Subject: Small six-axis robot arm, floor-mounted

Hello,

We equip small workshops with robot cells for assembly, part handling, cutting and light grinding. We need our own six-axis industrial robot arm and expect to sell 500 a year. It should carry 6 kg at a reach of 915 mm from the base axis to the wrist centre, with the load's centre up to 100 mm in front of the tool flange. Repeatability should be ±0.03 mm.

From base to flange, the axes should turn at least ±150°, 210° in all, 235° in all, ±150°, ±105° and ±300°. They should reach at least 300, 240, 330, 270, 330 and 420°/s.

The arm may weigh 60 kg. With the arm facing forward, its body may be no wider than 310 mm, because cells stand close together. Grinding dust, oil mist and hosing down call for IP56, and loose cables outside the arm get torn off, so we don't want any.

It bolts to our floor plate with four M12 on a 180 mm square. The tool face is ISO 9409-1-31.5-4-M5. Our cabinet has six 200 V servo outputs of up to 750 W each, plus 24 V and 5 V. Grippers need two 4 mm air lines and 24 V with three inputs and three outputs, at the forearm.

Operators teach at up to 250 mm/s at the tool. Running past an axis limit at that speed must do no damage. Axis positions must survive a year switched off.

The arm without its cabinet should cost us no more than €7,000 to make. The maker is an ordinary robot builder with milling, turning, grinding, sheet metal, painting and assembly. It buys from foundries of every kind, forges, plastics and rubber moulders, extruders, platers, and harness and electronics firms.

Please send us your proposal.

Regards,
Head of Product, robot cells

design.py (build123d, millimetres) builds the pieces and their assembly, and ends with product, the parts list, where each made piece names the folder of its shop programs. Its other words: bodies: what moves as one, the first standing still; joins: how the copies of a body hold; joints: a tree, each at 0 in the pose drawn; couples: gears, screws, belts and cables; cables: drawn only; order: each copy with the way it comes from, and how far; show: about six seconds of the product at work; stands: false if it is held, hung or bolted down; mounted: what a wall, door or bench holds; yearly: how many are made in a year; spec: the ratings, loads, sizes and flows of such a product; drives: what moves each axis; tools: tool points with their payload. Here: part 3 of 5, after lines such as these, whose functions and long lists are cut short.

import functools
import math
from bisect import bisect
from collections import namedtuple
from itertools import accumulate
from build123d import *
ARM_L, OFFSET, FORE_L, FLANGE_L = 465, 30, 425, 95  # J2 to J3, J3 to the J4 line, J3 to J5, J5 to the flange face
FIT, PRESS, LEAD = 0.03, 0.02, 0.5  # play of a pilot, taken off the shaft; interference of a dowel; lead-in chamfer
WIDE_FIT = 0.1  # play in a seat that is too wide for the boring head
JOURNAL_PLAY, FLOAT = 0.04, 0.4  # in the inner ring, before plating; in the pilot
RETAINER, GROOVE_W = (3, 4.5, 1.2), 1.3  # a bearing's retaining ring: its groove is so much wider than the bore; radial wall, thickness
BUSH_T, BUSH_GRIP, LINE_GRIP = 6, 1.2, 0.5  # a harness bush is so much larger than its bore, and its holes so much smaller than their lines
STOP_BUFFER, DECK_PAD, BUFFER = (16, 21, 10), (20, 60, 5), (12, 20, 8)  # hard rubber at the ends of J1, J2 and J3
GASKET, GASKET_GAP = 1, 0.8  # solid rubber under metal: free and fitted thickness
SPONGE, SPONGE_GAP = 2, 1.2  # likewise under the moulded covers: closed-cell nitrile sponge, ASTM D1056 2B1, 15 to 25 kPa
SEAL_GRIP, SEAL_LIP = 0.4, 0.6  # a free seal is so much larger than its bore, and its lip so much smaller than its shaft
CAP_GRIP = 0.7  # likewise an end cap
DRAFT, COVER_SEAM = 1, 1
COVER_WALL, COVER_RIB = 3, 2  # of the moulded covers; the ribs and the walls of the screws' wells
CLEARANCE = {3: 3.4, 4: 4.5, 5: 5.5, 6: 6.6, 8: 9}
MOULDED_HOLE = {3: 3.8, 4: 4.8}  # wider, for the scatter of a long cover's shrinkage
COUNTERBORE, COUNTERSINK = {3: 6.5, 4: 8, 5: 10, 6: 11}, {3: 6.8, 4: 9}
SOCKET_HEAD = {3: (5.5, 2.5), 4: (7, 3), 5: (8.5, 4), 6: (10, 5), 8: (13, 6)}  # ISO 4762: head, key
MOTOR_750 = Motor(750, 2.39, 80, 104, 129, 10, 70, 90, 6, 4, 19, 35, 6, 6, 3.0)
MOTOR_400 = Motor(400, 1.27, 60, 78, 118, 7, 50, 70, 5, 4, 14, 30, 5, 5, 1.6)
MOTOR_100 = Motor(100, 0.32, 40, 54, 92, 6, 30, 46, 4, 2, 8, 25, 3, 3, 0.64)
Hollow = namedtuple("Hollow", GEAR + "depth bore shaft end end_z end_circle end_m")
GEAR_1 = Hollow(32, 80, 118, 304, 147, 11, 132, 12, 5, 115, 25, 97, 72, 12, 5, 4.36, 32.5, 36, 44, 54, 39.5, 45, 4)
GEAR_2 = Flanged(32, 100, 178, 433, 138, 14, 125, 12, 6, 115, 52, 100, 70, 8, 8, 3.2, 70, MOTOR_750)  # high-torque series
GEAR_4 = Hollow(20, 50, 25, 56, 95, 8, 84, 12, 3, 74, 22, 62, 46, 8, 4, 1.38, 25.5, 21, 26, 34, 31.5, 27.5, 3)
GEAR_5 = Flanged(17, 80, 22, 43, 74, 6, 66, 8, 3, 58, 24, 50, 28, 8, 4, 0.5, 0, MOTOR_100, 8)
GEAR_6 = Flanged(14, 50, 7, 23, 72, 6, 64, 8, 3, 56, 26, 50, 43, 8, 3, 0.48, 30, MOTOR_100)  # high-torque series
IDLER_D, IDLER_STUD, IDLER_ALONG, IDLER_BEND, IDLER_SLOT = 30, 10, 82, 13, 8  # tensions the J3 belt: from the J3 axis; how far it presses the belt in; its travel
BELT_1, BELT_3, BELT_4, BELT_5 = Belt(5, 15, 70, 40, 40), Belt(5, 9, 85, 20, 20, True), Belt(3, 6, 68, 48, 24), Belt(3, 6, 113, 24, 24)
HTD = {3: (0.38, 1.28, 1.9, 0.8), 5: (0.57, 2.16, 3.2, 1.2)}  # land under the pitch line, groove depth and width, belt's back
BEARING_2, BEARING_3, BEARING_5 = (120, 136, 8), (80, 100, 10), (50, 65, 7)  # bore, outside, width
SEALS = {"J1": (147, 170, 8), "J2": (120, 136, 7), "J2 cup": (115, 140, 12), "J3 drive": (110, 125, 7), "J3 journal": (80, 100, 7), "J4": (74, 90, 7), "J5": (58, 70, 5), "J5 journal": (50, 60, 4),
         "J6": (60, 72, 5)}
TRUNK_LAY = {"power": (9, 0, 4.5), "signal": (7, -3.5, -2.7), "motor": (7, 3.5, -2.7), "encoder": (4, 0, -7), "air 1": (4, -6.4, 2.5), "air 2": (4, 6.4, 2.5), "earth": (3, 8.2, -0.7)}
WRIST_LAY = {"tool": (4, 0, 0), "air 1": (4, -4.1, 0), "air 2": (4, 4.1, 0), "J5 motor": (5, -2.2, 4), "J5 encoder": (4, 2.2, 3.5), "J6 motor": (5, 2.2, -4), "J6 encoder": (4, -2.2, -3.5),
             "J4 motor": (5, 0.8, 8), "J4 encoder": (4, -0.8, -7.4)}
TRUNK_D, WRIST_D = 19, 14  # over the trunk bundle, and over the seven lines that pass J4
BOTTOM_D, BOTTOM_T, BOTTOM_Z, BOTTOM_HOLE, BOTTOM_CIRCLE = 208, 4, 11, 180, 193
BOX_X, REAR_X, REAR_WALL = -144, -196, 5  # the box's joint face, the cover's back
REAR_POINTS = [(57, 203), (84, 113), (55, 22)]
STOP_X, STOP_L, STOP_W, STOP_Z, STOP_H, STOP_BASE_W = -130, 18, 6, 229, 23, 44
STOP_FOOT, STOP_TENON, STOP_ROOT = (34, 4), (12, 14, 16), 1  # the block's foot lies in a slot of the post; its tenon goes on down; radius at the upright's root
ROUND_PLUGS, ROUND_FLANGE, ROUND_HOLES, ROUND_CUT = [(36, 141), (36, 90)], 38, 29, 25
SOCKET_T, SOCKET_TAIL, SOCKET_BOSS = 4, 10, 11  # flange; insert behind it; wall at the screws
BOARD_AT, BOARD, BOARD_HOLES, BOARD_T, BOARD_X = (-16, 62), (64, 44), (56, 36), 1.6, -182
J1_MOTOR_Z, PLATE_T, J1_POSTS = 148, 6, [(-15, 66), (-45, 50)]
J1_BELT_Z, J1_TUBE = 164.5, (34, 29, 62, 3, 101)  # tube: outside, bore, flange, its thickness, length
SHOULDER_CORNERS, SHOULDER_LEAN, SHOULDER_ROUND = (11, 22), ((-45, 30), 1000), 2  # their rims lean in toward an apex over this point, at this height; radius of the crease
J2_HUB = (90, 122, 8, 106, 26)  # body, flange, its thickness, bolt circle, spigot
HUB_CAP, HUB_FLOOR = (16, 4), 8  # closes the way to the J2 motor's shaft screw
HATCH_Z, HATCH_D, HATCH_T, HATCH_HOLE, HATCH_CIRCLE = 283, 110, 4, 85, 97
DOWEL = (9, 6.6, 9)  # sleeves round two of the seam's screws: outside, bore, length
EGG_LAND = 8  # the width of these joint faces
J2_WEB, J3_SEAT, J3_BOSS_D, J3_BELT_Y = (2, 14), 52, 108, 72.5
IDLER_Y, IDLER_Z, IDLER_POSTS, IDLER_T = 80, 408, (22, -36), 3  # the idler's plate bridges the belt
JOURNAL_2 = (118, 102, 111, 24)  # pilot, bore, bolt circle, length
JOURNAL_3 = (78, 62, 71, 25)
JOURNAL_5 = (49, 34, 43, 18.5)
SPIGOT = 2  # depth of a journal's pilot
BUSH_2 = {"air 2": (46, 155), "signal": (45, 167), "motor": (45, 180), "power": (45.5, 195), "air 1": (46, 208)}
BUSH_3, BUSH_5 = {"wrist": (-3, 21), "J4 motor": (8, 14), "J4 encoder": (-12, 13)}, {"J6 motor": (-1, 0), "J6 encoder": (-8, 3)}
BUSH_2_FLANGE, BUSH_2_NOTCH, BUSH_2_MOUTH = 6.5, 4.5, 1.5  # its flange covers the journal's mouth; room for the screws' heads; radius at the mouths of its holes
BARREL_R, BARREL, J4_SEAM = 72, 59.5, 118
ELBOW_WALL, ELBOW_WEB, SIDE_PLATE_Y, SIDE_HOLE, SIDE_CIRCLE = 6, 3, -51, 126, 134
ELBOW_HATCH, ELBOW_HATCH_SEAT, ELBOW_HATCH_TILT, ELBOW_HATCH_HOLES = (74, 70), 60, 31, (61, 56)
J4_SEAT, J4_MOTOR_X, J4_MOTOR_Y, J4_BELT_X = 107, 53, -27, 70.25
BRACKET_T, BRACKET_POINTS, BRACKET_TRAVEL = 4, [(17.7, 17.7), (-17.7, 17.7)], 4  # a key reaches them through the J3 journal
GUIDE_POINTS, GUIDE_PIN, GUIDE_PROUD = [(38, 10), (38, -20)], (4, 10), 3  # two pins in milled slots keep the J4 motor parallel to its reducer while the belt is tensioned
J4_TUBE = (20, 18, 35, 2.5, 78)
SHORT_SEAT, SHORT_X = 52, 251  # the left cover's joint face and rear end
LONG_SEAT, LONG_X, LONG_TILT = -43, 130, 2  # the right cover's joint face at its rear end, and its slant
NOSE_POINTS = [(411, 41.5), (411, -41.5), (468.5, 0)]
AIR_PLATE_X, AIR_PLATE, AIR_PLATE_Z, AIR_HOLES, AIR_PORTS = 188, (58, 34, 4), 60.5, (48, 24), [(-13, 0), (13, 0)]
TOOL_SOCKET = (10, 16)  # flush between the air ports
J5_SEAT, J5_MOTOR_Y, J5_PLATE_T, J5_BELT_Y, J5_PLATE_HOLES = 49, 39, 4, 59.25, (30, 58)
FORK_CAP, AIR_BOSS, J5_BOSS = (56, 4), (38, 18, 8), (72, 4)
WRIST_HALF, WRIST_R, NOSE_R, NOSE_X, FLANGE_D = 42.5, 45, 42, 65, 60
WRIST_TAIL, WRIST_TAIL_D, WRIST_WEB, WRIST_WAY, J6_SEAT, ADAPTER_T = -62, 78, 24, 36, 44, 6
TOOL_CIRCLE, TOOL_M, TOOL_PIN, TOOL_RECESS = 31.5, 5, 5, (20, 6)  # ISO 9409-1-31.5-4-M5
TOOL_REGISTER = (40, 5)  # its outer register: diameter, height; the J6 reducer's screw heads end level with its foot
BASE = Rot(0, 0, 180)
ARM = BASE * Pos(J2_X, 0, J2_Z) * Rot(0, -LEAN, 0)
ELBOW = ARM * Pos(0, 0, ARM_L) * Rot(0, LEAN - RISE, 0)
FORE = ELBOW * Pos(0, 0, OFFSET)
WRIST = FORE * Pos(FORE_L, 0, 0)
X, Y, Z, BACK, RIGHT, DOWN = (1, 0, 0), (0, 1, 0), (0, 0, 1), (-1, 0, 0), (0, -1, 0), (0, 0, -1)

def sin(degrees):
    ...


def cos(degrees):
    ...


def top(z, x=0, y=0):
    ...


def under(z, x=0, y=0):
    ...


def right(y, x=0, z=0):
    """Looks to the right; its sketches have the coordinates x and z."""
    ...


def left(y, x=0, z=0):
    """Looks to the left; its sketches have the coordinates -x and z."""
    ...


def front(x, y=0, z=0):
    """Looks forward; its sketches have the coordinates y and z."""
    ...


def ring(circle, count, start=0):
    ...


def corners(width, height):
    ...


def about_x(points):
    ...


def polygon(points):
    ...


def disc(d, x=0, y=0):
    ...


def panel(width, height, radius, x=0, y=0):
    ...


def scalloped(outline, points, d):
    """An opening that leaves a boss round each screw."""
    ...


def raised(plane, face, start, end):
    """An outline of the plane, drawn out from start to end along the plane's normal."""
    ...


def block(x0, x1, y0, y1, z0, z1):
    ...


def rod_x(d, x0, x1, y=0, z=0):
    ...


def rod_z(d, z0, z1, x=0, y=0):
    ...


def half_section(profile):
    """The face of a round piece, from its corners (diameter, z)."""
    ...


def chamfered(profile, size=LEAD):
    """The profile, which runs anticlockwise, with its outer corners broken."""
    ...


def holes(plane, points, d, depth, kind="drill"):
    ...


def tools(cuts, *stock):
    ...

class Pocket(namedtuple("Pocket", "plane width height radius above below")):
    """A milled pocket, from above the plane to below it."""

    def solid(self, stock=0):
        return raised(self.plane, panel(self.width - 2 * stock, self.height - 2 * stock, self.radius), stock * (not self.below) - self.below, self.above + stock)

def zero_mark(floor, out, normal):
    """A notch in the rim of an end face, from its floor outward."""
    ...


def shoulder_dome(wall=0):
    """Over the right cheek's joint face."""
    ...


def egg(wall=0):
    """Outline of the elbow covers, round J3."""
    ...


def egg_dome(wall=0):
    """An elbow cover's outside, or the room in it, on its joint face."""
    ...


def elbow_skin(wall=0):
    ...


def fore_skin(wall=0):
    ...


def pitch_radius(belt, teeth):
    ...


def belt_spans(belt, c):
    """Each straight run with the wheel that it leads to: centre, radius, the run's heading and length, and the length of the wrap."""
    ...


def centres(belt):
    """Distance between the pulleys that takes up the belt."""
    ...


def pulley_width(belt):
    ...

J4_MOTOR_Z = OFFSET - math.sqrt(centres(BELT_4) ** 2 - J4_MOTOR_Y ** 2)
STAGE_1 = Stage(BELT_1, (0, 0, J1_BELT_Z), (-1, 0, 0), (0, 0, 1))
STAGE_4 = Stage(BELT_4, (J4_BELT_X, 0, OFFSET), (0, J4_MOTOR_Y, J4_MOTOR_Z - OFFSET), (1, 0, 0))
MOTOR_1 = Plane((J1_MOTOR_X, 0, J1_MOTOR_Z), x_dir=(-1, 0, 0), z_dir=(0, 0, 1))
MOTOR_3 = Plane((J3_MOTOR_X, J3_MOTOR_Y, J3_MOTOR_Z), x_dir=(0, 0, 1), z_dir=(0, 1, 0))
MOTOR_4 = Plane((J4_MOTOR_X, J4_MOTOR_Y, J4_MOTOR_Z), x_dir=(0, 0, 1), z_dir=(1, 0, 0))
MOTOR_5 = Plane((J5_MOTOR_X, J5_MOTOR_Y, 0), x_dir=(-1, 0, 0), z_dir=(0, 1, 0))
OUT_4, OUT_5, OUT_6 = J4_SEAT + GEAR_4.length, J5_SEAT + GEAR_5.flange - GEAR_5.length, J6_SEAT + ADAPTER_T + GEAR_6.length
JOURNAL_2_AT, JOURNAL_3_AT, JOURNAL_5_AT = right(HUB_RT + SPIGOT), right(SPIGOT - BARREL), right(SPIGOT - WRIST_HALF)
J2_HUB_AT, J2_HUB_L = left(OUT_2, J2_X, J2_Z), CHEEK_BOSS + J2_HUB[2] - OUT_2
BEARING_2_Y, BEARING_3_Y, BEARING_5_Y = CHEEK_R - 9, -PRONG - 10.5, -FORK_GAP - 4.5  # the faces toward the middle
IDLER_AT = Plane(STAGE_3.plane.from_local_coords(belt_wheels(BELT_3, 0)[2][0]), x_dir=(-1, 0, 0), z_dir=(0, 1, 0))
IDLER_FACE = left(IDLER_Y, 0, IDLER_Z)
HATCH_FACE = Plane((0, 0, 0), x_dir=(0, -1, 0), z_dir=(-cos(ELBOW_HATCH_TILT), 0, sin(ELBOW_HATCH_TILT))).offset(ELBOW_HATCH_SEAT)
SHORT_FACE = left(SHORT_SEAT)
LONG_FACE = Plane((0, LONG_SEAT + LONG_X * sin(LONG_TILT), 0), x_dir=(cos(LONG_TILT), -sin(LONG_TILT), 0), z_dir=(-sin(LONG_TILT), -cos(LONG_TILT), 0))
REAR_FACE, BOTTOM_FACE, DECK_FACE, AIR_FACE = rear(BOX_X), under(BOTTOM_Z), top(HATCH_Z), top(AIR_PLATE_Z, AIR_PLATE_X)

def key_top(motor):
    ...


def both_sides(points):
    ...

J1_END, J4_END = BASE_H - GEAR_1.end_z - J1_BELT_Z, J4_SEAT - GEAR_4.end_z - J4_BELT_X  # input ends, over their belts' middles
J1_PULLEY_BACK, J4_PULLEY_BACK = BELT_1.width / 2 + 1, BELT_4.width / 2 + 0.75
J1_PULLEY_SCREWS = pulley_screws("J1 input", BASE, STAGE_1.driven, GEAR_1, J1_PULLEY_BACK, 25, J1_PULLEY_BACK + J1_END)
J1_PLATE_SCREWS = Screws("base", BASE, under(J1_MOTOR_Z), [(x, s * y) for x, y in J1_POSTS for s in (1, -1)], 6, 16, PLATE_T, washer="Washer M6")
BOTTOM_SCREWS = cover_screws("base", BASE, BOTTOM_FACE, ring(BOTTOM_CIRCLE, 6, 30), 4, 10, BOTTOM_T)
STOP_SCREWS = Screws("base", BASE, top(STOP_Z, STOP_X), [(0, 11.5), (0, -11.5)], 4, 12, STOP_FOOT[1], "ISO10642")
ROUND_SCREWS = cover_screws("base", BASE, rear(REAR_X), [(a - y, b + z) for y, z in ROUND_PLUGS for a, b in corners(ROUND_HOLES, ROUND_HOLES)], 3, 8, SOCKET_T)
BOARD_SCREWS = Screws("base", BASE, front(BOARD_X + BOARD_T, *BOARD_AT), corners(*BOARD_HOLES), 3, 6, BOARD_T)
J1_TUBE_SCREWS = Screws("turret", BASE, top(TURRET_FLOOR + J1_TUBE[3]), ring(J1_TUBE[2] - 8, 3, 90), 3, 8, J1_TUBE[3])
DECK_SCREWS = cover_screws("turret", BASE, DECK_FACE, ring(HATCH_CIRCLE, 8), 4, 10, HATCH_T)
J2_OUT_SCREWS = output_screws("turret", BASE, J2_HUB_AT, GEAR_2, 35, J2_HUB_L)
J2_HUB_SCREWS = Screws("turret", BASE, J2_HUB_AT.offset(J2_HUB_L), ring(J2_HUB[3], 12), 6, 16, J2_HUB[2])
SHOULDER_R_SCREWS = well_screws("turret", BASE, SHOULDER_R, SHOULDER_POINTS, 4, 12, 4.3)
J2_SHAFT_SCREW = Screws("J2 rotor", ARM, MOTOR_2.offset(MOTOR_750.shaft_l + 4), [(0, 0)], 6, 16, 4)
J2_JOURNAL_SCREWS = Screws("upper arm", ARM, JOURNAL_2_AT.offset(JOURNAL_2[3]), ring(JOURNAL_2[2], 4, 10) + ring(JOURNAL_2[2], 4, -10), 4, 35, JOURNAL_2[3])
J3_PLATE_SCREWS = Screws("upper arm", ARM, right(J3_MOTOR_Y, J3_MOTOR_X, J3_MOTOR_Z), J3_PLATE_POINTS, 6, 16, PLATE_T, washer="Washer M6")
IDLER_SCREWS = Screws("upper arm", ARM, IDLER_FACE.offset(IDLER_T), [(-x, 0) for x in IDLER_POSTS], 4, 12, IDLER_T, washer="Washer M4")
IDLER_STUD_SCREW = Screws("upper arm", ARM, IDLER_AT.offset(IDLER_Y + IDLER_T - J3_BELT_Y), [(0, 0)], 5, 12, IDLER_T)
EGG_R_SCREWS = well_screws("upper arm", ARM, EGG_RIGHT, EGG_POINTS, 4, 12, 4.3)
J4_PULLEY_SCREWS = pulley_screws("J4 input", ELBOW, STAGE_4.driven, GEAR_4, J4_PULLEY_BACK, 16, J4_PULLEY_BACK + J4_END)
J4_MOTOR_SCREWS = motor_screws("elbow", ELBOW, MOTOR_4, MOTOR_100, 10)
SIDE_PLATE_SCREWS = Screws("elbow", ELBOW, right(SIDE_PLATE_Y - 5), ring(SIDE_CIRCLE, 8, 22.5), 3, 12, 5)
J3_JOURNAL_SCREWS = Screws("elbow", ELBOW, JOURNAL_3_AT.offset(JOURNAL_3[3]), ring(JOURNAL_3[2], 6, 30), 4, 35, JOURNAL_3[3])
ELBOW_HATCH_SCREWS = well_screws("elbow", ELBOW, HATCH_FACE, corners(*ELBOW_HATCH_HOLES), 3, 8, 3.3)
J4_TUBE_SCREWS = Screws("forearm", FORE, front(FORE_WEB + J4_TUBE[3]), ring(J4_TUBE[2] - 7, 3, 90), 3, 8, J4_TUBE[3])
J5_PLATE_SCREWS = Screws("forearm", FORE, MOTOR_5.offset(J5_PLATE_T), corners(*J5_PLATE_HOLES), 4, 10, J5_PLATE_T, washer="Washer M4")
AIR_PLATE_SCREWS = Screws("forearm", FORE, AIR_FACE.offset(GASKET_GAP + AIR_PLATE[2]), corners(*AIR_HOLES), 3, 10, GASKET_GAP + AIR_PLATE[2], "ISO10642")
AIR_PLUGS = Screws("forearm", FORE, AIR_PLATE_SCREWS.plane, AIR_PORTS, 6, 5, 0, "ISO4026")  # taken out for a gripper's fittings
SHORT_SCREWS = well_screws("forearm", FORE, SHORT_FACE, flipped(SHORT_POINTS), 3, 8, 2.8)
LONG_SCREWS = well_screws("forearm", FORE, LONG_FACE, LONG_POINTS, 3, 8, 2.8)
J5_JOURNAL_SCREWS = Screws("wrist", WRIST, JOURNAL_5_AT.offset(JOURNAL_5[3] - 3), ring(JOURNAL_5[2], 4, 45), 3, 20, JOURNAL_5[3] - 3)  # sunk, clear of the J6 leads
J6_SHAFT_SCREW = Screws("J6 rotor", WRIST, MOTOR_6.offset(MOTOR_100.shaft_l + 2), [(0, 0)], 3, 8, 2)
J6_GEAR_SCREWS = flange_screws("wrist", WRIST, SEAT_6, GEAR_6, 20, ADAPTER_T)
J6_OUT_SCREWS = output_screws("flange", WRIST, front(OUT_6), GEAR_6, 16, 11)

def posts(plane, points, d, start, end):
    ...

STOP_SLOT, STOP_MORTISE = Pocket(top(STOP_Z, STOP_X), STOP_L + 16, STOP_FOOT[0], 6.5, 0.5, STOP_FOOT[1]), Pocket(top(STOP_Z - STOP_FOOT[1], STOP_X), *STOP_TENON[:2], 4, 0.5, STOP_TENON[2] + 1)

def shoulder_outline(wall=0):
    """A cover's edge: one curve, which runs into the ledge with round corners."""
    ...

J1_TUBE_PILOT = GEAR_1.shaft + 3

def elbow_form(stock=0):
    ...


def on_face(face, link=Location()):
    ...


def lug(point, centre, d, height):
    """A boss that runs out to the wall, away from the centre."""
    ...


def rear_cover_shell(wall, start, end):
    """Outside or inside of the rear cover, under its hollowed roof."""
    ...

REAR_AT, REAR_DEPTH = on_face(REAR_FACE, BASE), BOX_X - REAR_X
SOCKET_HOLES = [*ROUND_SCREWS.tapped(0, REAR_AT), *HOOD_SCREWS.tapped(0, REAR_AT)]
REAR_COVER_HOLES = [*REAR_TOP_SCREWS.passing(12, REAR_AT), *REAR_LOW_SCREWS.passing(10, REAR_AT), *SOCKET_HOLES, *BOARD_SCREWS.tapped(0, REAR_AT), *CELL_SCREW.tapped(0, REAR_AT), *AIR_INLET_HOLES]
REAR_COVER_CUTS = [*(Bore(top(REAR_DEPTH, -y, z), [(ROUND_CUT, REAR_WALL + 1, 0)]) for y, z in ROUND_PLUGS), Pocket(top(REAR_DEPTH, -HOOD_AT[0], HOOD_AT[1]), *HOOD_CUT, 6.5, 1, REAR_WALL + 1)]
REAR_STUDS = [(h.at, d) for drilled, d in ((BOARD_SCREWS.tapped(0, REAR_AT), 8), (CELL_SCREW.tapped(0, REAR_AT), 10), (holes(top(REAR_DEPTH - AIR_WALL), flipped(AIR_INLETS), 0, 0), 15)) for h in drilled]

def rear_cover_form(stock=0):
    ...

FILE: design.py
def rear_cover_hollow(stock=0):
    with BuildPart() as hollow:
        add(rear_cover_shell(REAR_WALL, -3.5, REAR_DEPTH - REAR_WALL))
        add([lug(p, (0, REAR_POINTS[1][1]), 13, REAR_DEPTH) for p in both_sides(REAR_POINTS)], mode=Mode.SUBTRACT)
        add([rod_z(d, at.Z - stock, REAR_DEPTH, at.X, at.Y) for at, d in REAR_STUDS], mode=Mode.SUBTRACT)  # for the board, the cell's clip and the air fittings
        add([rod_z(2 * h.d + 2, REAR_DEPTH - SOCKET_BOSS, REAR_DEPTH, h.at.X, h.at.Y) for h in SOCKET_HOLES], mode=Mode.SUBTRACT)  # keep the sockets' threads blind
    return hollow.part


@functools.cache
def make_rear_cover():
    with BuildPart() as cover:
        add(rear_cover_form())
        add(rear_cover_hollow(), mode=Mode.SUBTRACT)
        add(tools(REAR_COVER_CUTS + REAR_COVER_HOLES), mode=Mode.SUBTRACT)
    return cover.part


def joint_face(cover, gap=SPONGE_GAP):
    return Pos(0, 0, -gap) * min(cover.faces().filter_by(Plane.XY), key=lambda face: abs(face.center().Z - gap))


def wells(screws):
    """For the screws' heads, with draft, and the holes in their floors."""
    hole, d, floor = MOULDED_HOLE[screws.m], COUNTERBORE[screws.m], screws.grip
    well = Solid.revolve(half_section([(0, -1), (hole, -1), (hole, floor), (d, floor), (d + 80 * sin(DRAFT), floor + 40), (0, floor + 40)]), 360, Axis.Z)
    return [Pos(*point) * well for point in screws.points]


def bosses(form, screws):
    """Round the wells. One that stands clear of the wall is tied to it by a rib; the others run into it."""
    rim, d, solids = joint_face(form).outer_wire(), COUNTERBORE[screws.m] + 2 * COVER_RIB, []
    for point in map(Vector, screws.points):
        way = rim.closest_points(point)[0] - point
        clear = way.length - d / 2 - COVER_WALL > 2
        outline = disc(d) + Pos(way.length / 2) * polygon(corners(way.length, COVER_RIB)) if clear else panel(d + way.length, d, d / 2 - 0.1, way.length / 2)
        solids.append(Pos(*point, -1) * Rot(0, 0, math.degrees(math.atan2(way.Y, way.X))) * Solid.extrude_taper(outline.face(), Vector(0, 0, 40), -DRAFT))
    return solids


def collars(screws):
    """One under each well, as wide as the screw's head: it stands through the sponge on the casting, and sets the squeeze"""
    hole, d = MOULDED_HOLE[screws.m], SOCKET_HEAD[screws.m][0]
    collar = Solid.revolve(half_section([(hole, 0), (d, 0), (d + 2 * SPONGE_GAP * sin(DRAFT), SPONGE_GAP), (hole, SPONGE_GAP)]), 360, Axis.Z)
    return [Pos(*point) * collar for point in screws.points]


def shelled(form, room, screws):
    with BuildPart() as cover:
        add(form)
        add(room.cut(*bosses(form, screws)), mode=Mode.SUBTRACT)
        add(wells(screws), mode=Mode.SUBTRACT)
        add(collars(screws))
    return cover.part


def leaning(face, point, apex):
    """An outline on the joint face, drawn up with draft toward an apex over the point."""
    return Solid.make_loft([Pos(*point, z) * (Pos(*-Vector(point)) * face.outer_wire()).transform_geometry(Matrix([[k, 0, 0, 0], [0, k, 0, 0], [0, 0, 1, 0]]))
                            for z in (-4, 46) for k in [1 - z / apex]], ruled=True)


@functools.cache
def shoulder_cover_form(wall=0):
    """The outside, or with a wall the room in it."""
    with BuildPart() as form:
        add(leaning(shoulder_outline(wall), *SHOULDER_LEAN))
        add(shoulder_dome(wall), mode=Mode.INTERSECT)
        fillet(form.faces().sort_by(Axis.Z)[-1].edges(), COVER_WALL / 2 if wall else SHOULDER_ROUND)
        split(bisect_by=top(0 if wall else SPONGE_GAP))
    return form.part


@functools.cache
def make_right_shoulder_cover():
    return shelled(shoulder_cover_form(), shoulder_cover_form(COVER_WALL), SHOULDER_R_SCREWS)


def make_left_shoulder_cover():
    with BuildPart() as cover:
        add(mirror(make_right_shoulder_cover(), Plane.YZ, mode=Mode.PRIVATE))
    return cover.part


@functools.cache
def make_right_elbow_cover():
    return shelled(egg_dome(), egg_dome(COVER_WALL), EGG_R_SCREWS)


def make_left_elbow_cover():
    with BuildPart() as cover:
        add(mirror(make_right_elbow_cover(), Plane.YZ, mode=Mode.PRIVATE))
    return cover.part


def elbow_hatch_form(wall=0):
    with BuildPart() as form:
        with BuildSketch(top(0 if wall else SPONGE_GAP)):
            RectangleRounded(*(size - 2 * (COVER_SEAM + wall) for size in ELBOW_HATCH), 6 - wall)
        extrude(amount=30, taper=DRAFT)
        add(HATCH_FACE.offset(wall).to_local_coords(elbow_skin() if wall else elbow_form()), mode=Mode.INTERSECT)
        if wall:
            roof = [face for face in form.faces() if face.normal_at().Z > 0.5]
            fillet([edge for edge in form.edges() if sum(edge in face.edges() for face in roof) == 1], wall / 2)
    return form.part


@functools.cache
def make_elbow_hatch():
    return shelled(elbow_hatch_form(), elbow_hatch_form(COVER_WALL), ELBOW_HATCH_SCREWS)


def forearm_cover_form(face, x0, x1, wall=0):
    """A side of the forearm's skin, over its joint face from x0 to x1; its ends lean in by twice the draft."""
    with BuildPart() as form:
        with BuildSketch(top(0 if wall else SPONGE_GAP, (x0 + x1) / 2)):
            Rectangle(x1 - x0 - 2 * (COVER_SEAM + wall), 200)
        extrude(amount=40, taper=2 * DRAFT)
        add(face.to_local_coords(fore_skin(wall)), mode=Mode.INTERSECT)
        if wall:
            rear_wall = min(form.faces(), key=lambda f: abs(f.center().X))
            fillet(rear_wall.edges().sort_by(Axis.Z)[1:], wall / 2)
    return form.part


def short_cover_form(wall=0):
    return forearm_cover_form(SHORT_FACE, -NOSE_POINTS[2][0] - 4 if wall else -500, -SHORT_X, wall)


def long_cover_form(wall=0):
    return forearm_cover_form(LONG_FACE, LONG_X, NOSE_POINTS[2][0] + 4 if wall else 500, wall)


@functools.cache
def make_short_forearm_cover():
    return shelled(short_cover_form(), short_cover_form(COVER_WALL), SHORT_SCREWS)


@functools.cache
def make_long_forearm_cover():
    return shelled(long_cover_form(), long_cover_form(COVER_WALL), LONG_SCREWS)


# ---------------------------------------------------------------- Gaskets, drawn at their free thickness
GASKET_Z, SPONGE_Z = (GASKET_GAP - GASKET) / 2, (SPONGE_GAP - SPONGE) / 2


def make_rear_gasket():
    face = joint_face(make_rear_cover(), GASKET_GAP)
    with BuildPart() as gasket:
        with BuildSketch(top(GASKET_Z)):
            add(face)
        extrude(amount=GASKET, dir=Z)
    return gasket.part


def sponge_for(cover, screws, opening=None):
    """Cut to a moulded cover's joint face, or wider: in to an opening. Its holes fit the collars, with a web of one thickness at least."""
    face, collar_r = joint_face(cover), SOCKET_HEAD[screws.m][0] / 2
    with BuildPart() as gasket:
        with BuildSketch(top(SPONGE_Z)):
            add(Face(face.outer_wire()) if opening else face)
            if opening:
                add(scalloped(opening, screws.points, COUNTERBORE[screws.m] + 2 * COVER_RIB + 1), mode=Mode.SUBTRACT)
            with Locations(*screws.points):
                Circle(collar_r + SPONGE)
                Circle(collar_r, mode=Mode.SUBTRACT)
        extrude(amount=SPONGE, dir=Z)
    return gasket.part


def make_shoulder_gasket():
    return sponge_for(shoulder_cover_form(), SHOULDER_R_SCREWS, shoulder_outline(2 * COVER_WALL))


def make_elbow_gasket():
    return sponge_for(egg_dome(), EGG_R_SCREWS, egg(EGG_LAND))


def make_hatch_gasket():
    return sponge_for(elbow_hatch_form(), ELBOW_HATCH_SCREWS, panel(ELBOW_HATCH[0] - 12, ELBOW_HATCH[1] - 12, 2))


def make_short_gasket():
    return sponge_for(make_short_forearm_cover(), SHORT_SCREWS)


def make_long_gasket():
    return sponge_for(make_long_forearm_cover(), LONG_SCREWS)


def round_sheet(d, bore, screws, z, thickness):
    with BuildPart() as sheet:
        with BuildSketch(top(z)):
            Circle(d / 2)
            if bore:
                Circle(bore / 2, mode=Mode.SUBTRACT)
            with Locations(*screws.points):
                Circle(CLEARANCE[screws.m] / 2, mode=Mode.SUBTRACT)
        extrude(amount=thickness)
    return sheet.part


def make_bottom_gasket():
    return round_sheet(BOTTOM_D - 2, BOTTOM_HOLE + 1, BOTTOM_SCREWS, GASKET_Z, GASKET)


def make_deck_gasket():
    return round_sheet(HATCH_D - 2, HATCH_HOLE, DECK_SCREWS, GASKET_Z, GASKET)


def flange_gasket(outline, opening, points, m):
    with BuildPart() as gasket:
        with BuildSketch(top(GASKET_Z)):
            add(outline)
            add(opening, mode=Mode.SUBTRACT)
            with Locations(*points):
                Circle(CLEARANCE[m] / 2, mode=Mode.SUBTRACT)
        extrude(amount=GASKET)
    return gasket.part


def make_air_gasket():
    return flange_gasket(panel(*AIR_PLATE[:2], 6), panel(AIR_BOSS[0] + 1, AIR_BOSS[1] + 1, 6.5), AIR_PLATE_SCREWS.points, AIR_PLATE_SCREWS.m)


TURNED_OVER = Pos(0, 0, SPONGE_GAP) * Rot(0, 180, 0)  # a right gasket serves on the left


# ---------------------------------------------------------------- Buffers, and bushes that grip the harness in the hollow journals, at their free size
def rubber_pad(length, width, thickness):
    with BuildPart() as pad:
        with BuildSketch():
            RectangleRounded(length, width, 1.5)
        extrude(amount=thickness)
    return pad.part


def make_stop_buffer():
    return rubber_pad(*STOP_BUFFER)


def make_buffer():
    return rubber_pad(*BUFFER)


def make_deck_pad():
    return rubber_pad(*DECK_PAD)


def harness_bush(bore, openings):
    with BuildPart() as bush:
        with BuildSketch():
            Circle((bore + BUSH_GRIP) / 2)
            add(openings, mode=Mode.SUBTRACT)
        extrude(amount=BUSH_T)
    return bush.part


def make_j2_bush():
    """A grommet in the journal's mouth, round the motor's brake. Each line is threaded through a closed hole, and bends over rubber only. The screws' heads keep it from turning."""
    head = SOCKET_HEAD[J2_JOURNAL_SCREWS.m][0]
    with BuildPart() as bush:
        with BuildSketch(top(BUSH_T)):
            Circle(BEARING_2[0] / 2)
        extrude(amount=BUSH_2_FLANGE)
        with BuildSketch(top(BUSH_T)):
            for x, y in J2_JOURNAL_SCREWS.points:
                with Locations((x, y)):
                    Rectangle(2 * head, head + 0.5, rotation=math.degrees(math.atan2(y, x)))
        extrude(amount=BUSH_2_NOTCH, mode=Mode.SUBTRACT)
        with BuildSketch():
            Circle((JOURNAL_2[1] + BUSH_GRIP) / 2)
        extrude(amount=BUSH_T + BUSH_2_FLANGE)
        with BuildSketch():
            Circle((brake_d(MOTOR_750) - BUSH_GRIP) / 2)
            add([disc(TRUNK_LAY[line][0] - LINE_GRIP, r * sin(angle), r * cos(angle)) for line, (r, angle) in BUSH_2.items()])
        extrude(amount=BUSH_T + BUSH_2_FLANGE, mode=Mode.SUBTRACT)
        fillet(bush.edges().group_by(Axis.Z)[-1].sort_by(SortBy.RADIUS)[:len(BUSH_2)], BUSH_2_MOUTH)
    return bush.part


def make_j3_bush():
    # a knife slit leads from the rim to each hole, here and at J5; it is not drawn
    return harness_bush(JOURNAL_3[1], [disc((WRIST_LAY[line][0] if line in WRIST_LAY else WRIST_D) - LINE_GRIP, *p) for line, p in BUSH_3.items()])


def make_j5_bush():
    return harness_bush(JOURNAL_5[1], [disc(WRIST_LAY[line][0] - LINE_GRIP, *p) for line, p in BUSH_5.items()])


# ---------------------------------------------------------------- Plates
def make_bottom_plate():
    return round_sheet(BOTTOM_D - 2, 0, BOTTOM_SCREWS, GASKET_GAP, BOTTOM_T)


def make_deck_hatch():
    return round_sheet(HATCH_D - 2, 0, DECK_SCREWS, GASKET_GAP, HATCH_T)


SLOT = 5  # travel that tensions a belt


def motor_holes(motor, thickness):
    return holes(top(thickness), ring(motor.circle, motor.count, 45), motor.m, thickness + 0.2, "thread")


def motor_plate(outline, thickness, motor, screws, frame):
    """Lies on the motor's flange; its slots run along x, as the belt does."""
    with BuildPart() as plate:
        with BuildSketch() as flat:
            Polygon(*outline, align=None)
            fillet(flat.vertices(), 4)
            Circle(motor.pilot / 2, mode=Mode.SUBTRACT)
            with Locations(*[(h.at.X, h.at.Y) for h in screws.passing(0, frame)]):
                SlotCenterToCenter(SLOT, CLEARANCE[screws.m], mode=Mode.SUBTRACT)
        extrude(amount=thickness)
        add(tools(motor_holes(motor, thickness)), mode=Mode.SUBTRACT)
    return plate.part


def make_j1_motor_plate():
    return motor_plate(about_x([(43, 43), (-5, 43), (-45, 76), (-73, 76), (-73, 52), (-44, 26)]), PLATE_T, MOTOR_750, J1_PLATE_SCREWS, on_face(MOTOR_1, BASE))


def make_j3_motor_plate():
    return motor_plate([(30, 25), (25, 30), (-25, 30), (-32, 24), (-54, 24), (-54, -14), (-40, -14), (-25, -30), (25, -30), (30, -25)], PLATE_T, MOTOR_400, J3_PLATE_SCREWS, on_face(MOTOR_3, ARM))


def make_j5_motor_plate():
    return motor_plate(corners(50, 72), J5_PLATE_T, MOTOR_100, J5_PLATE_SCREWS, on_face(MOTOR_5, FORE))


def make_j3_idler_plate():
    stud = IDLER_FACE.to_local_coords(IDLER_AT.origin)
    with BuildPart() as plate:
        with BuildSketch() as flat:
            x0, x1 = -IDLER_POSTS[0] - 9, -IDLER_POSTS[1] + 9
            Polygon((x0, 7), (x0, -7), (stud.X - 7, stud.Y - 7), (stud.X + 7, stud.Y - 7), (x1, -7), (x1, 7), align=None)
            fillet(flat.vertices(), 4)
            with Locations(*IDLER_SCREWS.points):
                SlotCenterToCenter(IDLER_SLOT, CLEARANCE[IDLER_SCREWS.m], mode=Mode.SUBTRACT)
            with Locations((stud.X, stud.Y)):
                Circle(CLEARANCE[IDLER_STUD_SCREW.m] / 2, mode=Mode.SUBTRACT)
        extrude(amount=IDLER_T)
    return plate.part


BRACKET_Z, BRACKET_END, BRACKET_CORNER = (J4_MOTOR_Z - 20, J4_MOTOR_Z + 20), J4_MOTOR_Y - 20, 10  # the leg's corner is cut off, to clear the side plate's bore over the whole travel
BRACKET_FOOT = [(J4_MOTOR_X - BRACKET_T, BRACKET_Z[0]), (30, BRACKET_Z[0]), (-25, 8), (-25, 27), (30, 27), (44, BRACKET_Z[1]), (J4_MOTOR_X - BRACKET_T, BRACKET_Z[1])]
BRACKET_CUT = [(BRACKET_END, BRACKET_Z[0]), (BRACKET_END + BRACKET_CORNER, BRACKET_Z[0]), (BRACKET_END, BRACKET_Z[0] + BRACKET_CORNER)]
BRACKET_HOLES = J4_MOTOR_SCREWS.tapped(BRACKET_T + 0.2)
GUIDE_SLOTS = [Pocket(left(ELBOW_WEB, *point), GUIDE_PIN[0] + FIT, GUIDE_PIN[0] + BRACKET_TRAVEL, GUIDE_PIN[0] / 2 - 0.1, 0.5, BRACKET_T + 0.5) for point in GUIDE_POINTS]


def make_j4_motor_bracket():
    with BuildPart() as bracket:
        with BuildSketch(right(ELBOW_WEB)) as foot:
            Polygon(*BRACKET_FOOT[::-1], align=None)
            fillet(foot.vertices().filter_by_position(Axis.X, 0, 45), 3)
            with Locations(*BRACKET_POINTS):
                SlotCenterToCenter(BRACKET_TRAVEL, CLEARANCE[4], rotation=90, mode=Mode.SUBTRACT)
        extrude(amount=BRACKET_T)
        with BuildSketch(top(BRACKET_Z[0], J4_MOTOR_X - BRACKET_T, ELBOW_WEB - 2 * BRACKET_T)):
            Circle(2 * BRACKET_T)
            Circle(BRACKET_T, mode=Mode.SUBTRACT)
            Rectangle(9, 9, align=Align.MIN, mode=Mode.INTERSECT)
            with Locations((BRACKET_T, 0)):
                Rectangle(BRACKET_T, ELBOW_WEB - 2 * BRACKET_T - BRACKET_END, align=(Align.MIN, Align.MAX))
        extrude(amount=BRACKET_Z[1] - BRACKET_Z[0])
        add([raised(MOTOR_4, disc(MOTOR_100.pilot), -1, 9), raised(front(J4_MOTOR_X), polygon(BRACKET_CUT), -1, 9), *tools(BRACKET_HOLES + GUIDE_SLOTS)], mode=Mode.SUBTRACT)
    return bracket.part


# ---------------------------------------------------------------- Milled pieces
STOP_AT = BASE * Pos(STOP_X, 0, STOP_Z)
STOP_HOLES = [*STOP_SCREWS.passing(0, STOP_AT), *holes(top(0), STOP_SCREWS.points, COUNTERSINK[STOP_SCREWS.m], 0, "sink")]
STOP_PLAY = 0.1


def make_stop_block():
    """Its buffers take an overrun. In a crash the soft upright bends over, at 4 to 9 kN, and is replaced; the turret's lug bears 14 kN in bending, as cast. J1 itself pushes with 2.4 kN at most."""
    with BuildPart() as stop:
        with BuildSketch(front(0)) as across:
            Rectangle(STOP_W, STOP_H, align=(Align.CENTER, Align.MIN))
            Rectangle(STOP_FOOT[0] - STOP_PLAY, STOP_FOOT[1], align=(Align.CENTER, Align.MAX))
            fillet(across.vertices().sort_by_distance((0, 0, 0))[:2], STOP_ROOT)
        extrude(amount=STOP_L / 2, both=True)
        with BuildSketch(top(-STOP_FOOT[1])):
            RectangleRounded(STOP_TENON[0] - STOP_PLAY, STOP_TENON[1] - STOP_PLAY, STOP_MORTISE.radius)
        extrude(amount=-STOP_TENON[2])
        add(tools(STOP_HOLES), mode=Mode.SUBTRACT)
    return stop.part


AIR_AT, AIR_T = on_face(AIR_FACE.offset(GASKET_GAP), FORE), AIR_PLATE[2] + AIR_BOSS[2]
AIR_PLATE_HOLES = [*AIR_PLATE_SCREWS.passing(0, AIR_AT), *holes(top(AIR_PLATE[2]), AIR_PLATE_SCREWS.points, COUNTERSINK[AIR_PLATE_SCREWS.m], 0, "sink"), *AIR_PLUGS.tapped(AIR_T + 0.2, AIR_AT),
                   *holes(top(AIR_PLATE[2]), [(0, 0)], TOOL_SOCKET[0], AIR_T + 1.5, "ream")]


def make_air_plate():
    with BuildPart() as plate:
        with BuildSketch():
            RectangleRounded(*AIR_PLATE[:2], 6)
        extrude(amount=AIR_PLATE[2])
        with BuildSketch():
            RectangleRounded(*AIR_BOSS[:2], 6)
        extrude(amount=-AIR_BOSS[2])
        add(tools(AIR_PLATE_HOLES), mode=Mode.SUBTRACT)
    return plate.part


def make_battery_board():
    with BuildPart() as board:
        with BuildSketch():
            Rectangle(*BOARD)
            with Locations(*BOARD_SCREWS.points):
                Circle(1.6, mode=Mode.SUBTRACT)
        extrude(amount=BOARD_T)
    return board.part


# ---------------------------------------------------------------- Turned pieces: half sections as (diameter, z), anticlockwise from the inner lower corner
Turned = namedtuple("Turned", "profile holes")


def turned(piece):
    with BuildPart() as part:
        revolve(half_section(piece.profile), Axis.Z)
        if piece.holes:
            add(tools(piece.holes), mode=Mode.SUBTRACT)
    return part.part


def journal(sizes, bearing, drilled, lip=0):
    """Hollow for the harness. The seal's track is hardened, and ground in one pass with the bearing's seat.."""
    (pilot, bore, _, length), seat = sizes, bearing[0] - JOURNAL_PLAY
    end = [(seat, lip), (bearing[0] + 4, lip), (bearing[0] + 4, length)] if lip else [(seat, length)]
    return Turned(chamfered([(bore, 0), (pilot - FLOAT, 0), (pilot - FLOAT, SPIGOT + 0.3), (seat, SPIGOT + 2.5), *end, (bore, length)], 0.3), drilled)


def journal_holes(sizes, screws, at):
    """For its screws, and two threads for a puller."""
    return [*screws.passing(0, at), *holes(top(sizes[3]), ring(sizes[2], 2, 60), 4, 7, "tap")]


# The outer rings of J2 and J3 lie between a shoulder and a retaining ring; the bearing of J5 lies between a shoulder and the journal's lip
J2_JOURNAL = journal(JOURNAL_2, BEARING_2, journal_holes(JOURNAL_2, J2_JOURNAL_SCREWS, on_face(JOURNAL_2_AT, ARM)))
J3_JOURNAL = journal(JOURNAL_3, BEARING_3, journal_holes(JOURNAL_3, J3_JOURNAL_SCREWS, on_face(JOURNAL_3_AT, ELBOW)))
J5_JOURNAL = journal(JOURNAL_5, BEARING_5, [*J5_JOURNAL_SCREWS.passing(0, on_face(JOURNAL_5_AT, WRIST)), *holes(top(JOURNAL_5[3]), J5_JOURNAL_SCREWS.points, 6, 3, "flat"),
                                            *holes(top(JOURNAL_5[3]), ring(JOURNAL_5[2], 2), 3, 5, "tap")], SPIGOT - WRIST_HALF - BEARING_5_Y + BEARING_5[2])


def j2_hub_profile():
    """Carries the J2 reducer's output in the left cheek, and closes it.."""
    (d, flange, t, _, spigot), length = J2_HUB, J2_HUB_L
    return chamfered([(0, -3), (spigot - FIT, -3), (spigot - FIT, 0), (d - FIT, 0), (d - FIT, length - t), (flange, length - t), (flange, length), (48, length), (48, HUB_FLOOR), (0, HUB_FLOOR)])


J2_OUTPUT_HUB = Turned(j2_hub_profile(), [*J2_OUT_SCREWS.passing(0, on_face(J2_HUB_AT, BASE)), *J2_HUB_SCREWS.passing(0, on_face(J2_HUB_AT, BASE)),
                                          *holes(top(HUB_FLOOR), [(0, 0)], HUB_CAP[0], HUB_FLOOR + 3.2)])
SIDE_PLATE_AT, SIDE_PLATE_T = ELBOW * right(SIDE_PLATE_Y).location, BARREL + SIDE_PLATE_Y
SIDE_PLATE = Turned(chamfered([(JOURNAL_3[1], -2), (SIDE_HOLE - WIDE_FIT, -2), (SIDE_HOLE - WIDE_FIT, 0), (2 * BARREL_R - 1, 0), (2 * BARREL_R - 1, SIDE_PLATE_T), (JOURNAL_3[0], SIDE_PLATE_T),
                               (JOURNAL_3[0], SIDE_PLATE_T - SPIGOT), (JOURNAL_3[1], SIDE_PLATE_T - SPIGOT)], 0.3),
                    [*SIDE_PLATE_SCREWS.passing(SIDE_PLATE_T - SIDE_PLATE_SCREWS.grip, SIDE_PLATE_AT), *J3_JOURNAL_SCREWS.tapped(SIDE_PLATE_T + 0.2, SIDE_PLATE_AT)])
J6_ADAPTER = Turned(chamfered([(MOTOR_100.pilot, 0), (GEAR_6.od - FIT, 0), (GEAR_6.od - FIT, ADAPTER_T), (MOTOR_100.pilot, ADAPTER_T)], 0.3),
                    [*motor_holes(MOTOR_100, ADAPTER_T), *holes(top(ADAPTER_T), J6_GEAR_SCREWS.points, CLEARANCE[3], ADAPTER_T + 0.2)])

TOOL_AT, TOOL_T, TOOL_SKIRT = WRIST * front(OUT_6).location, FLANGE_L - OUT_6, NOSE_X - 5.5 - OUT_6
TOOL_FLANGE = Turned(chamfered([(0, 0), (GEAR_6.out, 0), (GEAR_6.out, -2.5), (GEAR_6.body + 0.6, -2.5), (GEAR_6.body + 0.6, TOOL_SKIRT), (FLANGE_D, TOOL_SKIRT), (FLANGE_D, TOOL_T - TOOL_REGISTER[1]),
                                (TOOL_REGISTER[0], TOOL_T - TOOL_REGISTER[1]), (TOOL_REGISTER[0], TOOL_T), (TOOL_RECESS[0], TOOL_T),
                                (TOOL_RECESS[0], TOOL_T - TOOL_RECESS[1]), (0, TOOL_T - TOOL_RECESS[1])]),
                     [*J6_OUT_SCREWS.passing(TOOL_T - J6_OUT_SCREWS.grip, TOOL_AT), *holes(top(TOOL_T), ring(TOOL_CIRCLE, 4, 45), TOOL_M, 8, "tap"), *holes(top(TOOL_T), [(0, TOOL_CIRCLE / 2)], TOOL_PIN, 6, "ream")])
TOOL_MARK = zero_mark((0, FLANGE_D / 2 - 2, TOOL_T - TOOL_REGISTER[1]), Y, Z)  # in the shoulder behind the register


def cable_tube(sizes, pilot, screws):
    """Keeps the harness off the fast input shaft. Its flange lies on z = 0.."""
    d, bore, flange, t, length = sizes
    return Turned(chamfered([(bore, t - length), (d, t - length), (d, -4), (pilot - 0.1, -4), (pilot - 0.1, 0), (flange, 0), (flange, t), (bore, t)], 0.4), holes(top(t), screws.points, CLEARANCE[3], t + 0.2))


J1_CABLE_TUBE, J4_CABLE_TUBE = cable_tube(J1_TUBE, J1_TUBE_PILOT, J1_TUBE_SCREWS), cable_tube(J4_TUBE, J4_TUBE[0] + 3, J4_TUBE_SCREWS)


def tip_d(belt, teeth):
    return round(2 * (pitch_radius(belt, teeth) - HTD[belt.pitch][0]), 2)


def grooves(belt, teeth, z0, z1):
    """Round-bottomed, as HTD pulleys have them."""
    _, depth, width, _ = HTD[belt.pitch]
    slot = panel(depth + 3, width, width / 2 - 0.001, tip_d(belt, teeth) / 2 - depth + (depth + 3) / 2)
    return [raised(top(0), Rot(0, 0, 360 * k / teeth) * slot, z0, z1) for k in range(teeth)]

def hollow_pulley(belt, gear, back, end, screws, at):
    """Sits on the end of a hollow reducer's input."""
    tip, collar = tip_d(belt, belt.driven), belt.width / 2 + 0.5
    outline = [(gear.bore, -back), (tip, -back), (tip, collar), (round(tip + 5), collar), (round(tip + 5), end + 2), (gear.end, end + 2), (gear.end, end), (gear.bore, end)]
    return Turned(chamfered(outline, 0.3), screws.passing(0, at))


J1_PULLEY = hollow_pulley(BELT_1, GEAR_1, J1_PULLEY_BACK, J1_END, J1_PULLEY_SCREWS, BASE * STAGE_1.driven)
J4_PULLEY = hollow_pulley(BELT_4, GEAR_4, J4_PULLEY_BACK, J4_END, J4_PULLEY_SCREWS, ELBOW * STAGE_4.driven)


def toothed(blank, belt):
    with BuildPart() as pulley:
        add(turned(blank))
        add(grooves(belt, belt.driven, -20, belt.width / 2 + 0.5), mode=Mode.SUBTRACT)
    return pulley.part


def make_j1_pulley():
    return toothed(J1_PULLEY, BELT_1)


def make_j4_pulley():
    return toothed(J4_PULLEY, BELT_4)


def make_j2_journal():
    return turned(J2_JOURNAL)


def make_j3_journal():
    return turned(J3_JOURNAL)


def make_j5_journal():
    return turned(J5_JOURNAL)


def make_j2_output_hub():
    return turned(J2_OUTPUT_HUB)


def make_elbow_side_plate():
    return turned(SIDE_PLATE)


def make_j6_adapter():
    return turned(J6_ADAPTER)


def make_tool_flange():
    with BuildPart() as flange:
        add(turned(TOOL_FLANGE))
        add(TOOL_MARK.solid(), mode=Mode.SUBTRACT)
    return flange.part


def make_j1_cable_tube():
    return turned(J1_CABLE_TUBE)


def make_j4_cable_tube():
    return turned(J4_CABLE_TUBE)


# ---------------------------------------------------------------- Bought: servo motors. The flange's face is z = 0, the shaft points up, the plugs stand toward x


def motor_flats(motor):
    return min(motor.frame, motor.circle - SOCKET_HEAD[motor.m][0] - 1)


def motor_levels(motor):
    """Where the stator and the brake end."""
    return -round(0.55 * motor.length), -round(0.8 * motor.length)


def cap_d(motor):
    return 2 * round(0.4 * motor.frame)


def brake_d(motor):
    return motor_flats(motor) - 1


def plugs(motor):
    """The keyed plugs, whose cable clamps can be turned any way: how far each stands from the axis, its middle along it, and its width."""
    end, brake_end = motor_levels(motor)
    return {"motor": (motor_flats(motor) / 2 + max(6, motor.frame / 8), end + 6, 10), "encoder": (max(cap_d(motor) / 2 + 6, 25), brake_end - 8, 8)}


def plug(motor, part):
    r, z, w = plugs(motor)[part]
    return block(0, r, -w / 2, w / 2, z - w / 2, z + w / 2)


def key(motor, z0, z1, play=0):
    return block(0, key_top(motor) + 2 * play, -motor.key / 2 - play, motor.key / 2 + play, z0, z1)


@functools.cache
def stator(motor):
    end, flats = motor_levels(motor)[0], motor_flats(motor)
    with BuildPart() as part:
        with BuildSketch():
            Rectangle(motor.frame, motor.frame)
            Circle(motor.corner / 2, mode=Mode.INTERSECT)
            with Locations(*ring(motor.circle, motor.count, 45)):
                Circle(CLEARANCE[motor.m] / 2, mode=Mode.SUBTRACT)
        extrude(amount=-motor.flange)
        with BuildSketch():
            RegularPolygon(flats / 2, 8, major_radius=False, rotation=22.5)
        extrude(amount=end)
        add([rod_z(motor.pilot - FIT, 0, 2.5), plug(motor, "motor")])
        add([rod_z(motor.frame / 2 + 1, end, -motor.flange), rod_z(motor.shaft + 0.1, end, 3)], mode=Mode.SUBTRACT)
    return part.part


def shaft_end(motor):
    return holes(top(motor.shaft_l), [(0, 0)], motor.end_m, 2.5 * motor.end_m, "tap")


@functools.cache
def rotor(motor):
    end, brake = motor_levels(motor)
    with BuildPart() as part:
        add([rod_z(motor.shaft, brake - 8, motor.shaft_l), rod_z(motor.frame / 2, end + 0.1, -motor.flange - 0.1), key(motor, 4, motor.shaft_l)])
        add(tools(shaft_end(motor)), mode=Mode.SUBTRACT)
    return part.part


@functools.cache
def brake(motor):
    start, end = motor_levels(motor)
    with BuildPart() as part:
        add(rod_z(brake_d(motor), end, start))
        add(rod_z(motor.shaft + 0.1, end, start), mode=Mode.SUBTRACT)
    return part.part


@functools.cache
def encoder(motor):
    start = motor_levels(motor)[1]
    with BuildPart() as part:
        add(rod_z(cap_d(motor), -motor.length, start))
        chamfer(part.edges().sort_by(Axis.Z)[0], 3)
        add(plug(motor, "encoder"))
        add(rod_z(motor.shaft + 1, start - 9, start), mode=Mode.SUBTRACT)
    return part.part


# ---------------------------------------------------------------- Bought: strain wave reducers with their crossed roller bearings. The seat is z = 0, the output points up
def race(gear, play=0):
    """The output's ring in the crossed roller bearing."""
    return [rod_z(gear.out - FIT + 2 * play, gear.length - 12 - play, gear.length), rod_z(gear.out + 3 + 2 * play, gear.length - 10 - play, gear.length - 6 + play)]


def output_threads(gear):
    return holes(top(gear.length), ring(gear.out_circle, gear.out_count, 180 / gear.out_count), gear.out_m, 12.2, "thread")


def input_threads(gear):
    return holes(under(-gear.end_z), ring(gear.end_circle, 6), gear.end_m, 10, "tap")


def wave_generator(gear, play=0):
    """The input's outside, which its bearings hold in the housing."""
    if isinstance(gear, Hollow):
        return [rod_z(gear.shaft + 2 * play, -gear.end_z, gear.length - 0.5 + 9 * play), rod_z(gear.end - FIT + 2 * play, -gear.end_z, 14 - gear.end_z + play), rod_z(0.7 * gear.body + 2 * play, -12 - play, gear.length - 12.2 + 5 * play)]
    if gear.stub:
        d, near, far = gear.motor.shaft, 1 - gear.nose, gear.length - 11.5
        bearings = [rod_z(2 * d + 2 * play, z - play, z + d / 2 + play) for z in (near, far)]
        return [rod_z(0.65 * gear.body + 2 * play, max(near + d / 2 + 1, 1) - play, gear.length - 12.2 + 5 * play), rod_z(d + 2 * play, -gear.stub, far), *bearings]
    return [rod_z(0.65 * gear.body + 2 * play, 1 - play, gear.length - 12.2 + 5 * play), rod_z(gear.motor.shaft + 8 + 2 * play, -9 * play, 2)]


@functools.cache
def gear_housing(gear):
    hollow = isinstance(gear, Hollow)
    with BuildPart() as part:
        with BuildSketch():
            Circle((gear.od - FIT * (gear is GEAR_6)) / 2)
            with Locations(*ring(gear.circle, gear.count, 180 / gear.count)):
                Circle(CLEARANCE[gear.m] / 2, mode=Mode.SUBTRACT)
        extrude(amount=gear.flange)
        add(rod_z(gear.body - FIT, -gear.depth if hollow else 0, gear.length - 3))
        if not hollow and gear.spigot:
            add(rod_z(gear.spigot - FIT, -gear.nose, 0) if gear.nose else rod_z(gear.spigot - FIT, -3, 0) - rod_z(gear.spigot - 8, -3, 0))
        if gear is GEAR_5:
            add(posts(top(0), ring(gear.circle, gear.count, 180 / gear.count), 6, 0, 3), mode=Mode.SUBTRACT)
        add([*race(gear, 0.05), *wave_generator(gear, 0.05)], mode=Mode.SUBTRACT)
    return part.part


@functools.cache
def gear_output(gear):
    centre = gear.shaft + 0.1 if isinstance(gear, Hollow) else {GEAR_2: J2_HUB[4], GEAR_6: 11}.get(gear)
    with BuildPart() as part:
        add(race(gear))
        add([*tools(output_threads(gear)), rod_z(centre, 0, gear.length) if centre else rod_z(2 * gear.motor.shaft + 0.1, 0, gear.length - 11 + gear.motor.shaft / 2)], mode=Mode.SUBTRACT)
    return part.part


@functools.cache
def gear_input(gear, reach=0):
    """reach: how far a motor's shaft comes in over the seat."""
    with BuildPart() as part:
        add(wave_generator(gear))
        if isinstance(gear, Hollow):
            add([rod_z(gear.bore, -99, 99), *tools(input_threads(gear))], mode=Mode.SUBTRACT)
        elif gear.stub:
            add(key(gear.motor, -gear.stub, -gear.nose - 1))
        else:
            head = reach + (J2_SHAFT_SCREW if gear is GEAR_2 else J6_SHAFT_SCREW).grip
            add(rod_z(SOCKET_HEAD[gear.motor.end_m][0] + 4.9, 2, head))
            add([rod_z(gear.motor.shaft + 0.02, -1, reach), key(gear.motor, -1, reach, 0.01), rod_z(CLEARANCE[gear.motor.end_m], 0, 99), rod_z(COUNTERBORE[gear.motor.end_m] + 5, head, 99)], mode=Mode.SUBTRACT)
    return part.part


# ---------------------------------------------------------------- Bought: belts, pulleys, bearings, seals
def belt_loop(belt):
    land, depth, width, back = HTD[belt.pitch]
    spans = belt_spans(belt, centres(belt))
    starts = [0, *accumulate(run + wrap for *_, run, wrap in spans)]

    def point(s, h):
        """s along the loop, clockwise from the top of the driven pulley; h outside the pitch line."""
        k = min(bisect(starts, s), len(spans)) - 1
        centre, r, heading, run, _ = spans[k]
        past = s - starts[k] - run
        a = heading - max(past, 0) / r
        return centre + Vector(-math.sin(a), math.cos(a)) * (r + h) + Vector(math.cos(a), math.sin(a)) * min(past, 0)
    tooth = [(-0.47, 0), (-0.4, 0.6), (-0.15, 0.92), (0.15, 0.92), (0.4, 0.6), (0.47, 0)]
    inside = [point((k + 0.5) * belt.pitch + u * width, -land - v * depth) for k in range(belt.teeth) for u, v in tooth]
    with BuildPart() as part:
        with BuildLine() as outside:
            for s, (*_, run, wrap) in zip(starts, spans):
                Line(point(s, back), point(s + run, back))
                ThreePointArc([point(s + run + share * wrap, back) for share in (0, 0.5, 1)])
        extrude(Pos(0, 0, -belt.width / 2) * Face(outside.wire(), [Wire.make_polygon(inside)]), amount=belt.width, dir=(0, 0, 1))
    return part.part


IDLER_THREAD = holes(top(IDLER_Y - J3_BELT_Y), [(0, 0)], IDLER_STUD_SCREW.m, IDLER_Y - J3_BELT_Y + BELT_3.width / 2 + 0.2, "thread")


def idler_roller():
    """z = 0 is the belt's middle."""
    d, half = IDLER_STUD + 0.06, BELT_3.width / 2
    return turned(Turned([(d + 6, -half), (IDLER_D, -half), (IDLER_D, half), (d + 6, half), (d + 6, 2), (d + 9, 2), (d + 9, -2), (d + 6, -2)], []))


def idler_stud():
    """With the bearing's inner ring, and its balls drawn as a band."""
    d, half, seat = IDLER_STUD, BELT_3.width / 2, IDLER_Y - J3_BELT_Y
    return turned(Turned([(0, -half), (d + 6, -half), (d + 6, -1.97), (d + 9, -1.97), (d + 9, 1.97), (d + 6, 1.97), (d + 6, seat), (0, seat)], IDLER_THREAD))


def set_screw_thread(belt, motor, m):
    return holes(front(tip_d(belt, belt.driver) / 2), [(0, 0)], m, tip_d(belt, belt.driver) / 2 - key_top(motor), "thread")


@functools.cache
def pulley(belt, motor, m, flanged=True):
    tip, half, inner = tip_d(belt, belt.driver), (pulley_width(belt) if flanged else belt.width + 0.5) / 2, belt.width / 2 + 0.5
    with BuildPart() as part:
        Cylinder(tip / 2, 2 * half)
        add(grooves(belt, belt.driver, -inner, inner), mode=Mode.SUBTRACT)
        if flanged:
            add([rod_z(round(tip + 4), inner, half), rod_z(round(tip + 4), -half, -inner)])
        add([rod_z(motor.shaft + 0.02, -half, half), key(motor, -half, half, 0.01), rod_x(m, 0, tip)], mode=Mode.SUBTRACT)
    return part.part


def bearing_ring(sizes, outer):
    """Stands on z = 0; the inner ring carries the balls, drawn as a band."""
    bore, od, w = sizes
    a, b = bore + 0.3 * (od - bore), od - 0.3 * (od - bore)
    if outer:
        outline = [(b, 0), (od, 0), (od, w), (b, w), (b, 0.7 * w + 0.03), (b + 1.06, 0.7 * w + 0.03), (b + 1.06, 0.3 * w - 0.03), (b, 0.3 * w - 0.03)]
    else:
        outline = [(bore, 0), (a, 0), (a, 0.3 * w), (b + 1, 0.3 * w), (b + 1, 0.7 * w), (a, 0.7 * w), (a, w), (bore, w)]
    return turned(Turned(outline, []))


def retaining_ring(bearing):
    """A flat spiral ring, wound into its groove; it lies just below z = 0."""
    d, (_, wall, t) = bearing[1] + RETAINER[0], RETAINER
    with BuildPart() as part:
        with BuildSketch():
            Circle(d / 2)
            Circle(d / 2 - wall, mode=Mode.SUBTRACT)
            Rectangle(3, d, align=(Align.CENTER, Align.MIN), mode=Mode.SUBTRACT)
        extrude(amount=-t)
    return part.part


def lip_seal(joint):
    """Stands on its air side, at its free size."""
    d, od, w = SEALS[joint]
    h, free = od - d, od + SEAL_GRIP
    outline = [(d + 0.3 * h, 0), (od - 0.6, 0), (free, 0.1 * w), (free, 0.9 * w), (od - 0.6, w), (d + 0.74 * h, w), (d + 0.72 * h, 0.28 * w), (d + 0.42 * h, 0.28 * w), (d + 0.42 * h, 0.95 * w), (d + 0.25 * h, 0.95 * w),
               (d - SEAL_LIP, 0.72 * w), (d + 0.28 * h, 0.28 * w)]
    return turned(Turned(outline, []))


def sealing_cap(d, h):
    """A steel cup under a skin of rubber, at its free size."""
    return turned(Turned([(0, -1.5), (d - 2.4, -1.5), (d - 2.4, -h), (d - 0.6, -h), (d + CAP_GRIP, 0.5 - h), (d + CAP_GRIP, 0), (0, 0)], []))


def dowel_sleeve():
    d, bore, length = DOWEL
    return turned(Turned(chamfered([(bore, -length / 2), (d, -length / 2), (d, length / 2), (bore, length / 2)], 0.4), []))


def guide_pin():
    d, length = GUIDE_PIN
    return turned(Turned(chamfered([(0, 0), (d, 0), (d, length), (0, length)]), []))


# ---------------------------------------------------------------- Bought: plugs, fittings, clips, cell
ROUND_THREAD, ROUND_NOSE, ROUND_WELL = 28, 14, (22, 6)  # the well's bore and floor
ENCODER_KEYS, BRAKE_KEYS = (0, 120), (0, 160)  # neither round plug enters the other's socket, however it is turned


def keyed_well(keys, play=0):
    """The room in a round socket; with play, its plug's nose."""
    d, floor = ROUND_WELL
    return rod_z(d - 2 * play, floor + 2 * play, 20).cut(*[Rot(0, 0, angle) * block(d / 2 - 1.5 - play, d, -1.5 - play, 1.5 + play, 0, 30) for angle in keys])


def round_socket(keys):
    with BuildPart() as part:
        with BuildSketch():
            RectangleRounded(ROUND_FLANGE, ROUND_FLANGE, 3)
            with Locations(*corners(ROUND_HOLES, ROUND_HOLES)):
                Circle(CLEARANCE[3] / 2, mode=Mode.SUBTRACT)
        extrude(amount=SOCKET_T)
        add([rod_z(ROUND_THREAD, SOCKET_T, SOCKET_T + ROUND_NOSE), rod_z(ROUND_CUT - 0.5, -SOCKET_TAIL, 0)])
        add(keyed_well(keys), mode=Mode.SUBTRACT)
    return part.part


def round_socket_gasket():
    return flange_gasket(panel(ROUND_FLANGE, ROUND_FLANGE, 3), disc(ROUND_CUT), corners(ROUND_HOLES, ROUND_HOLES), ROUND_SCREWS.m)
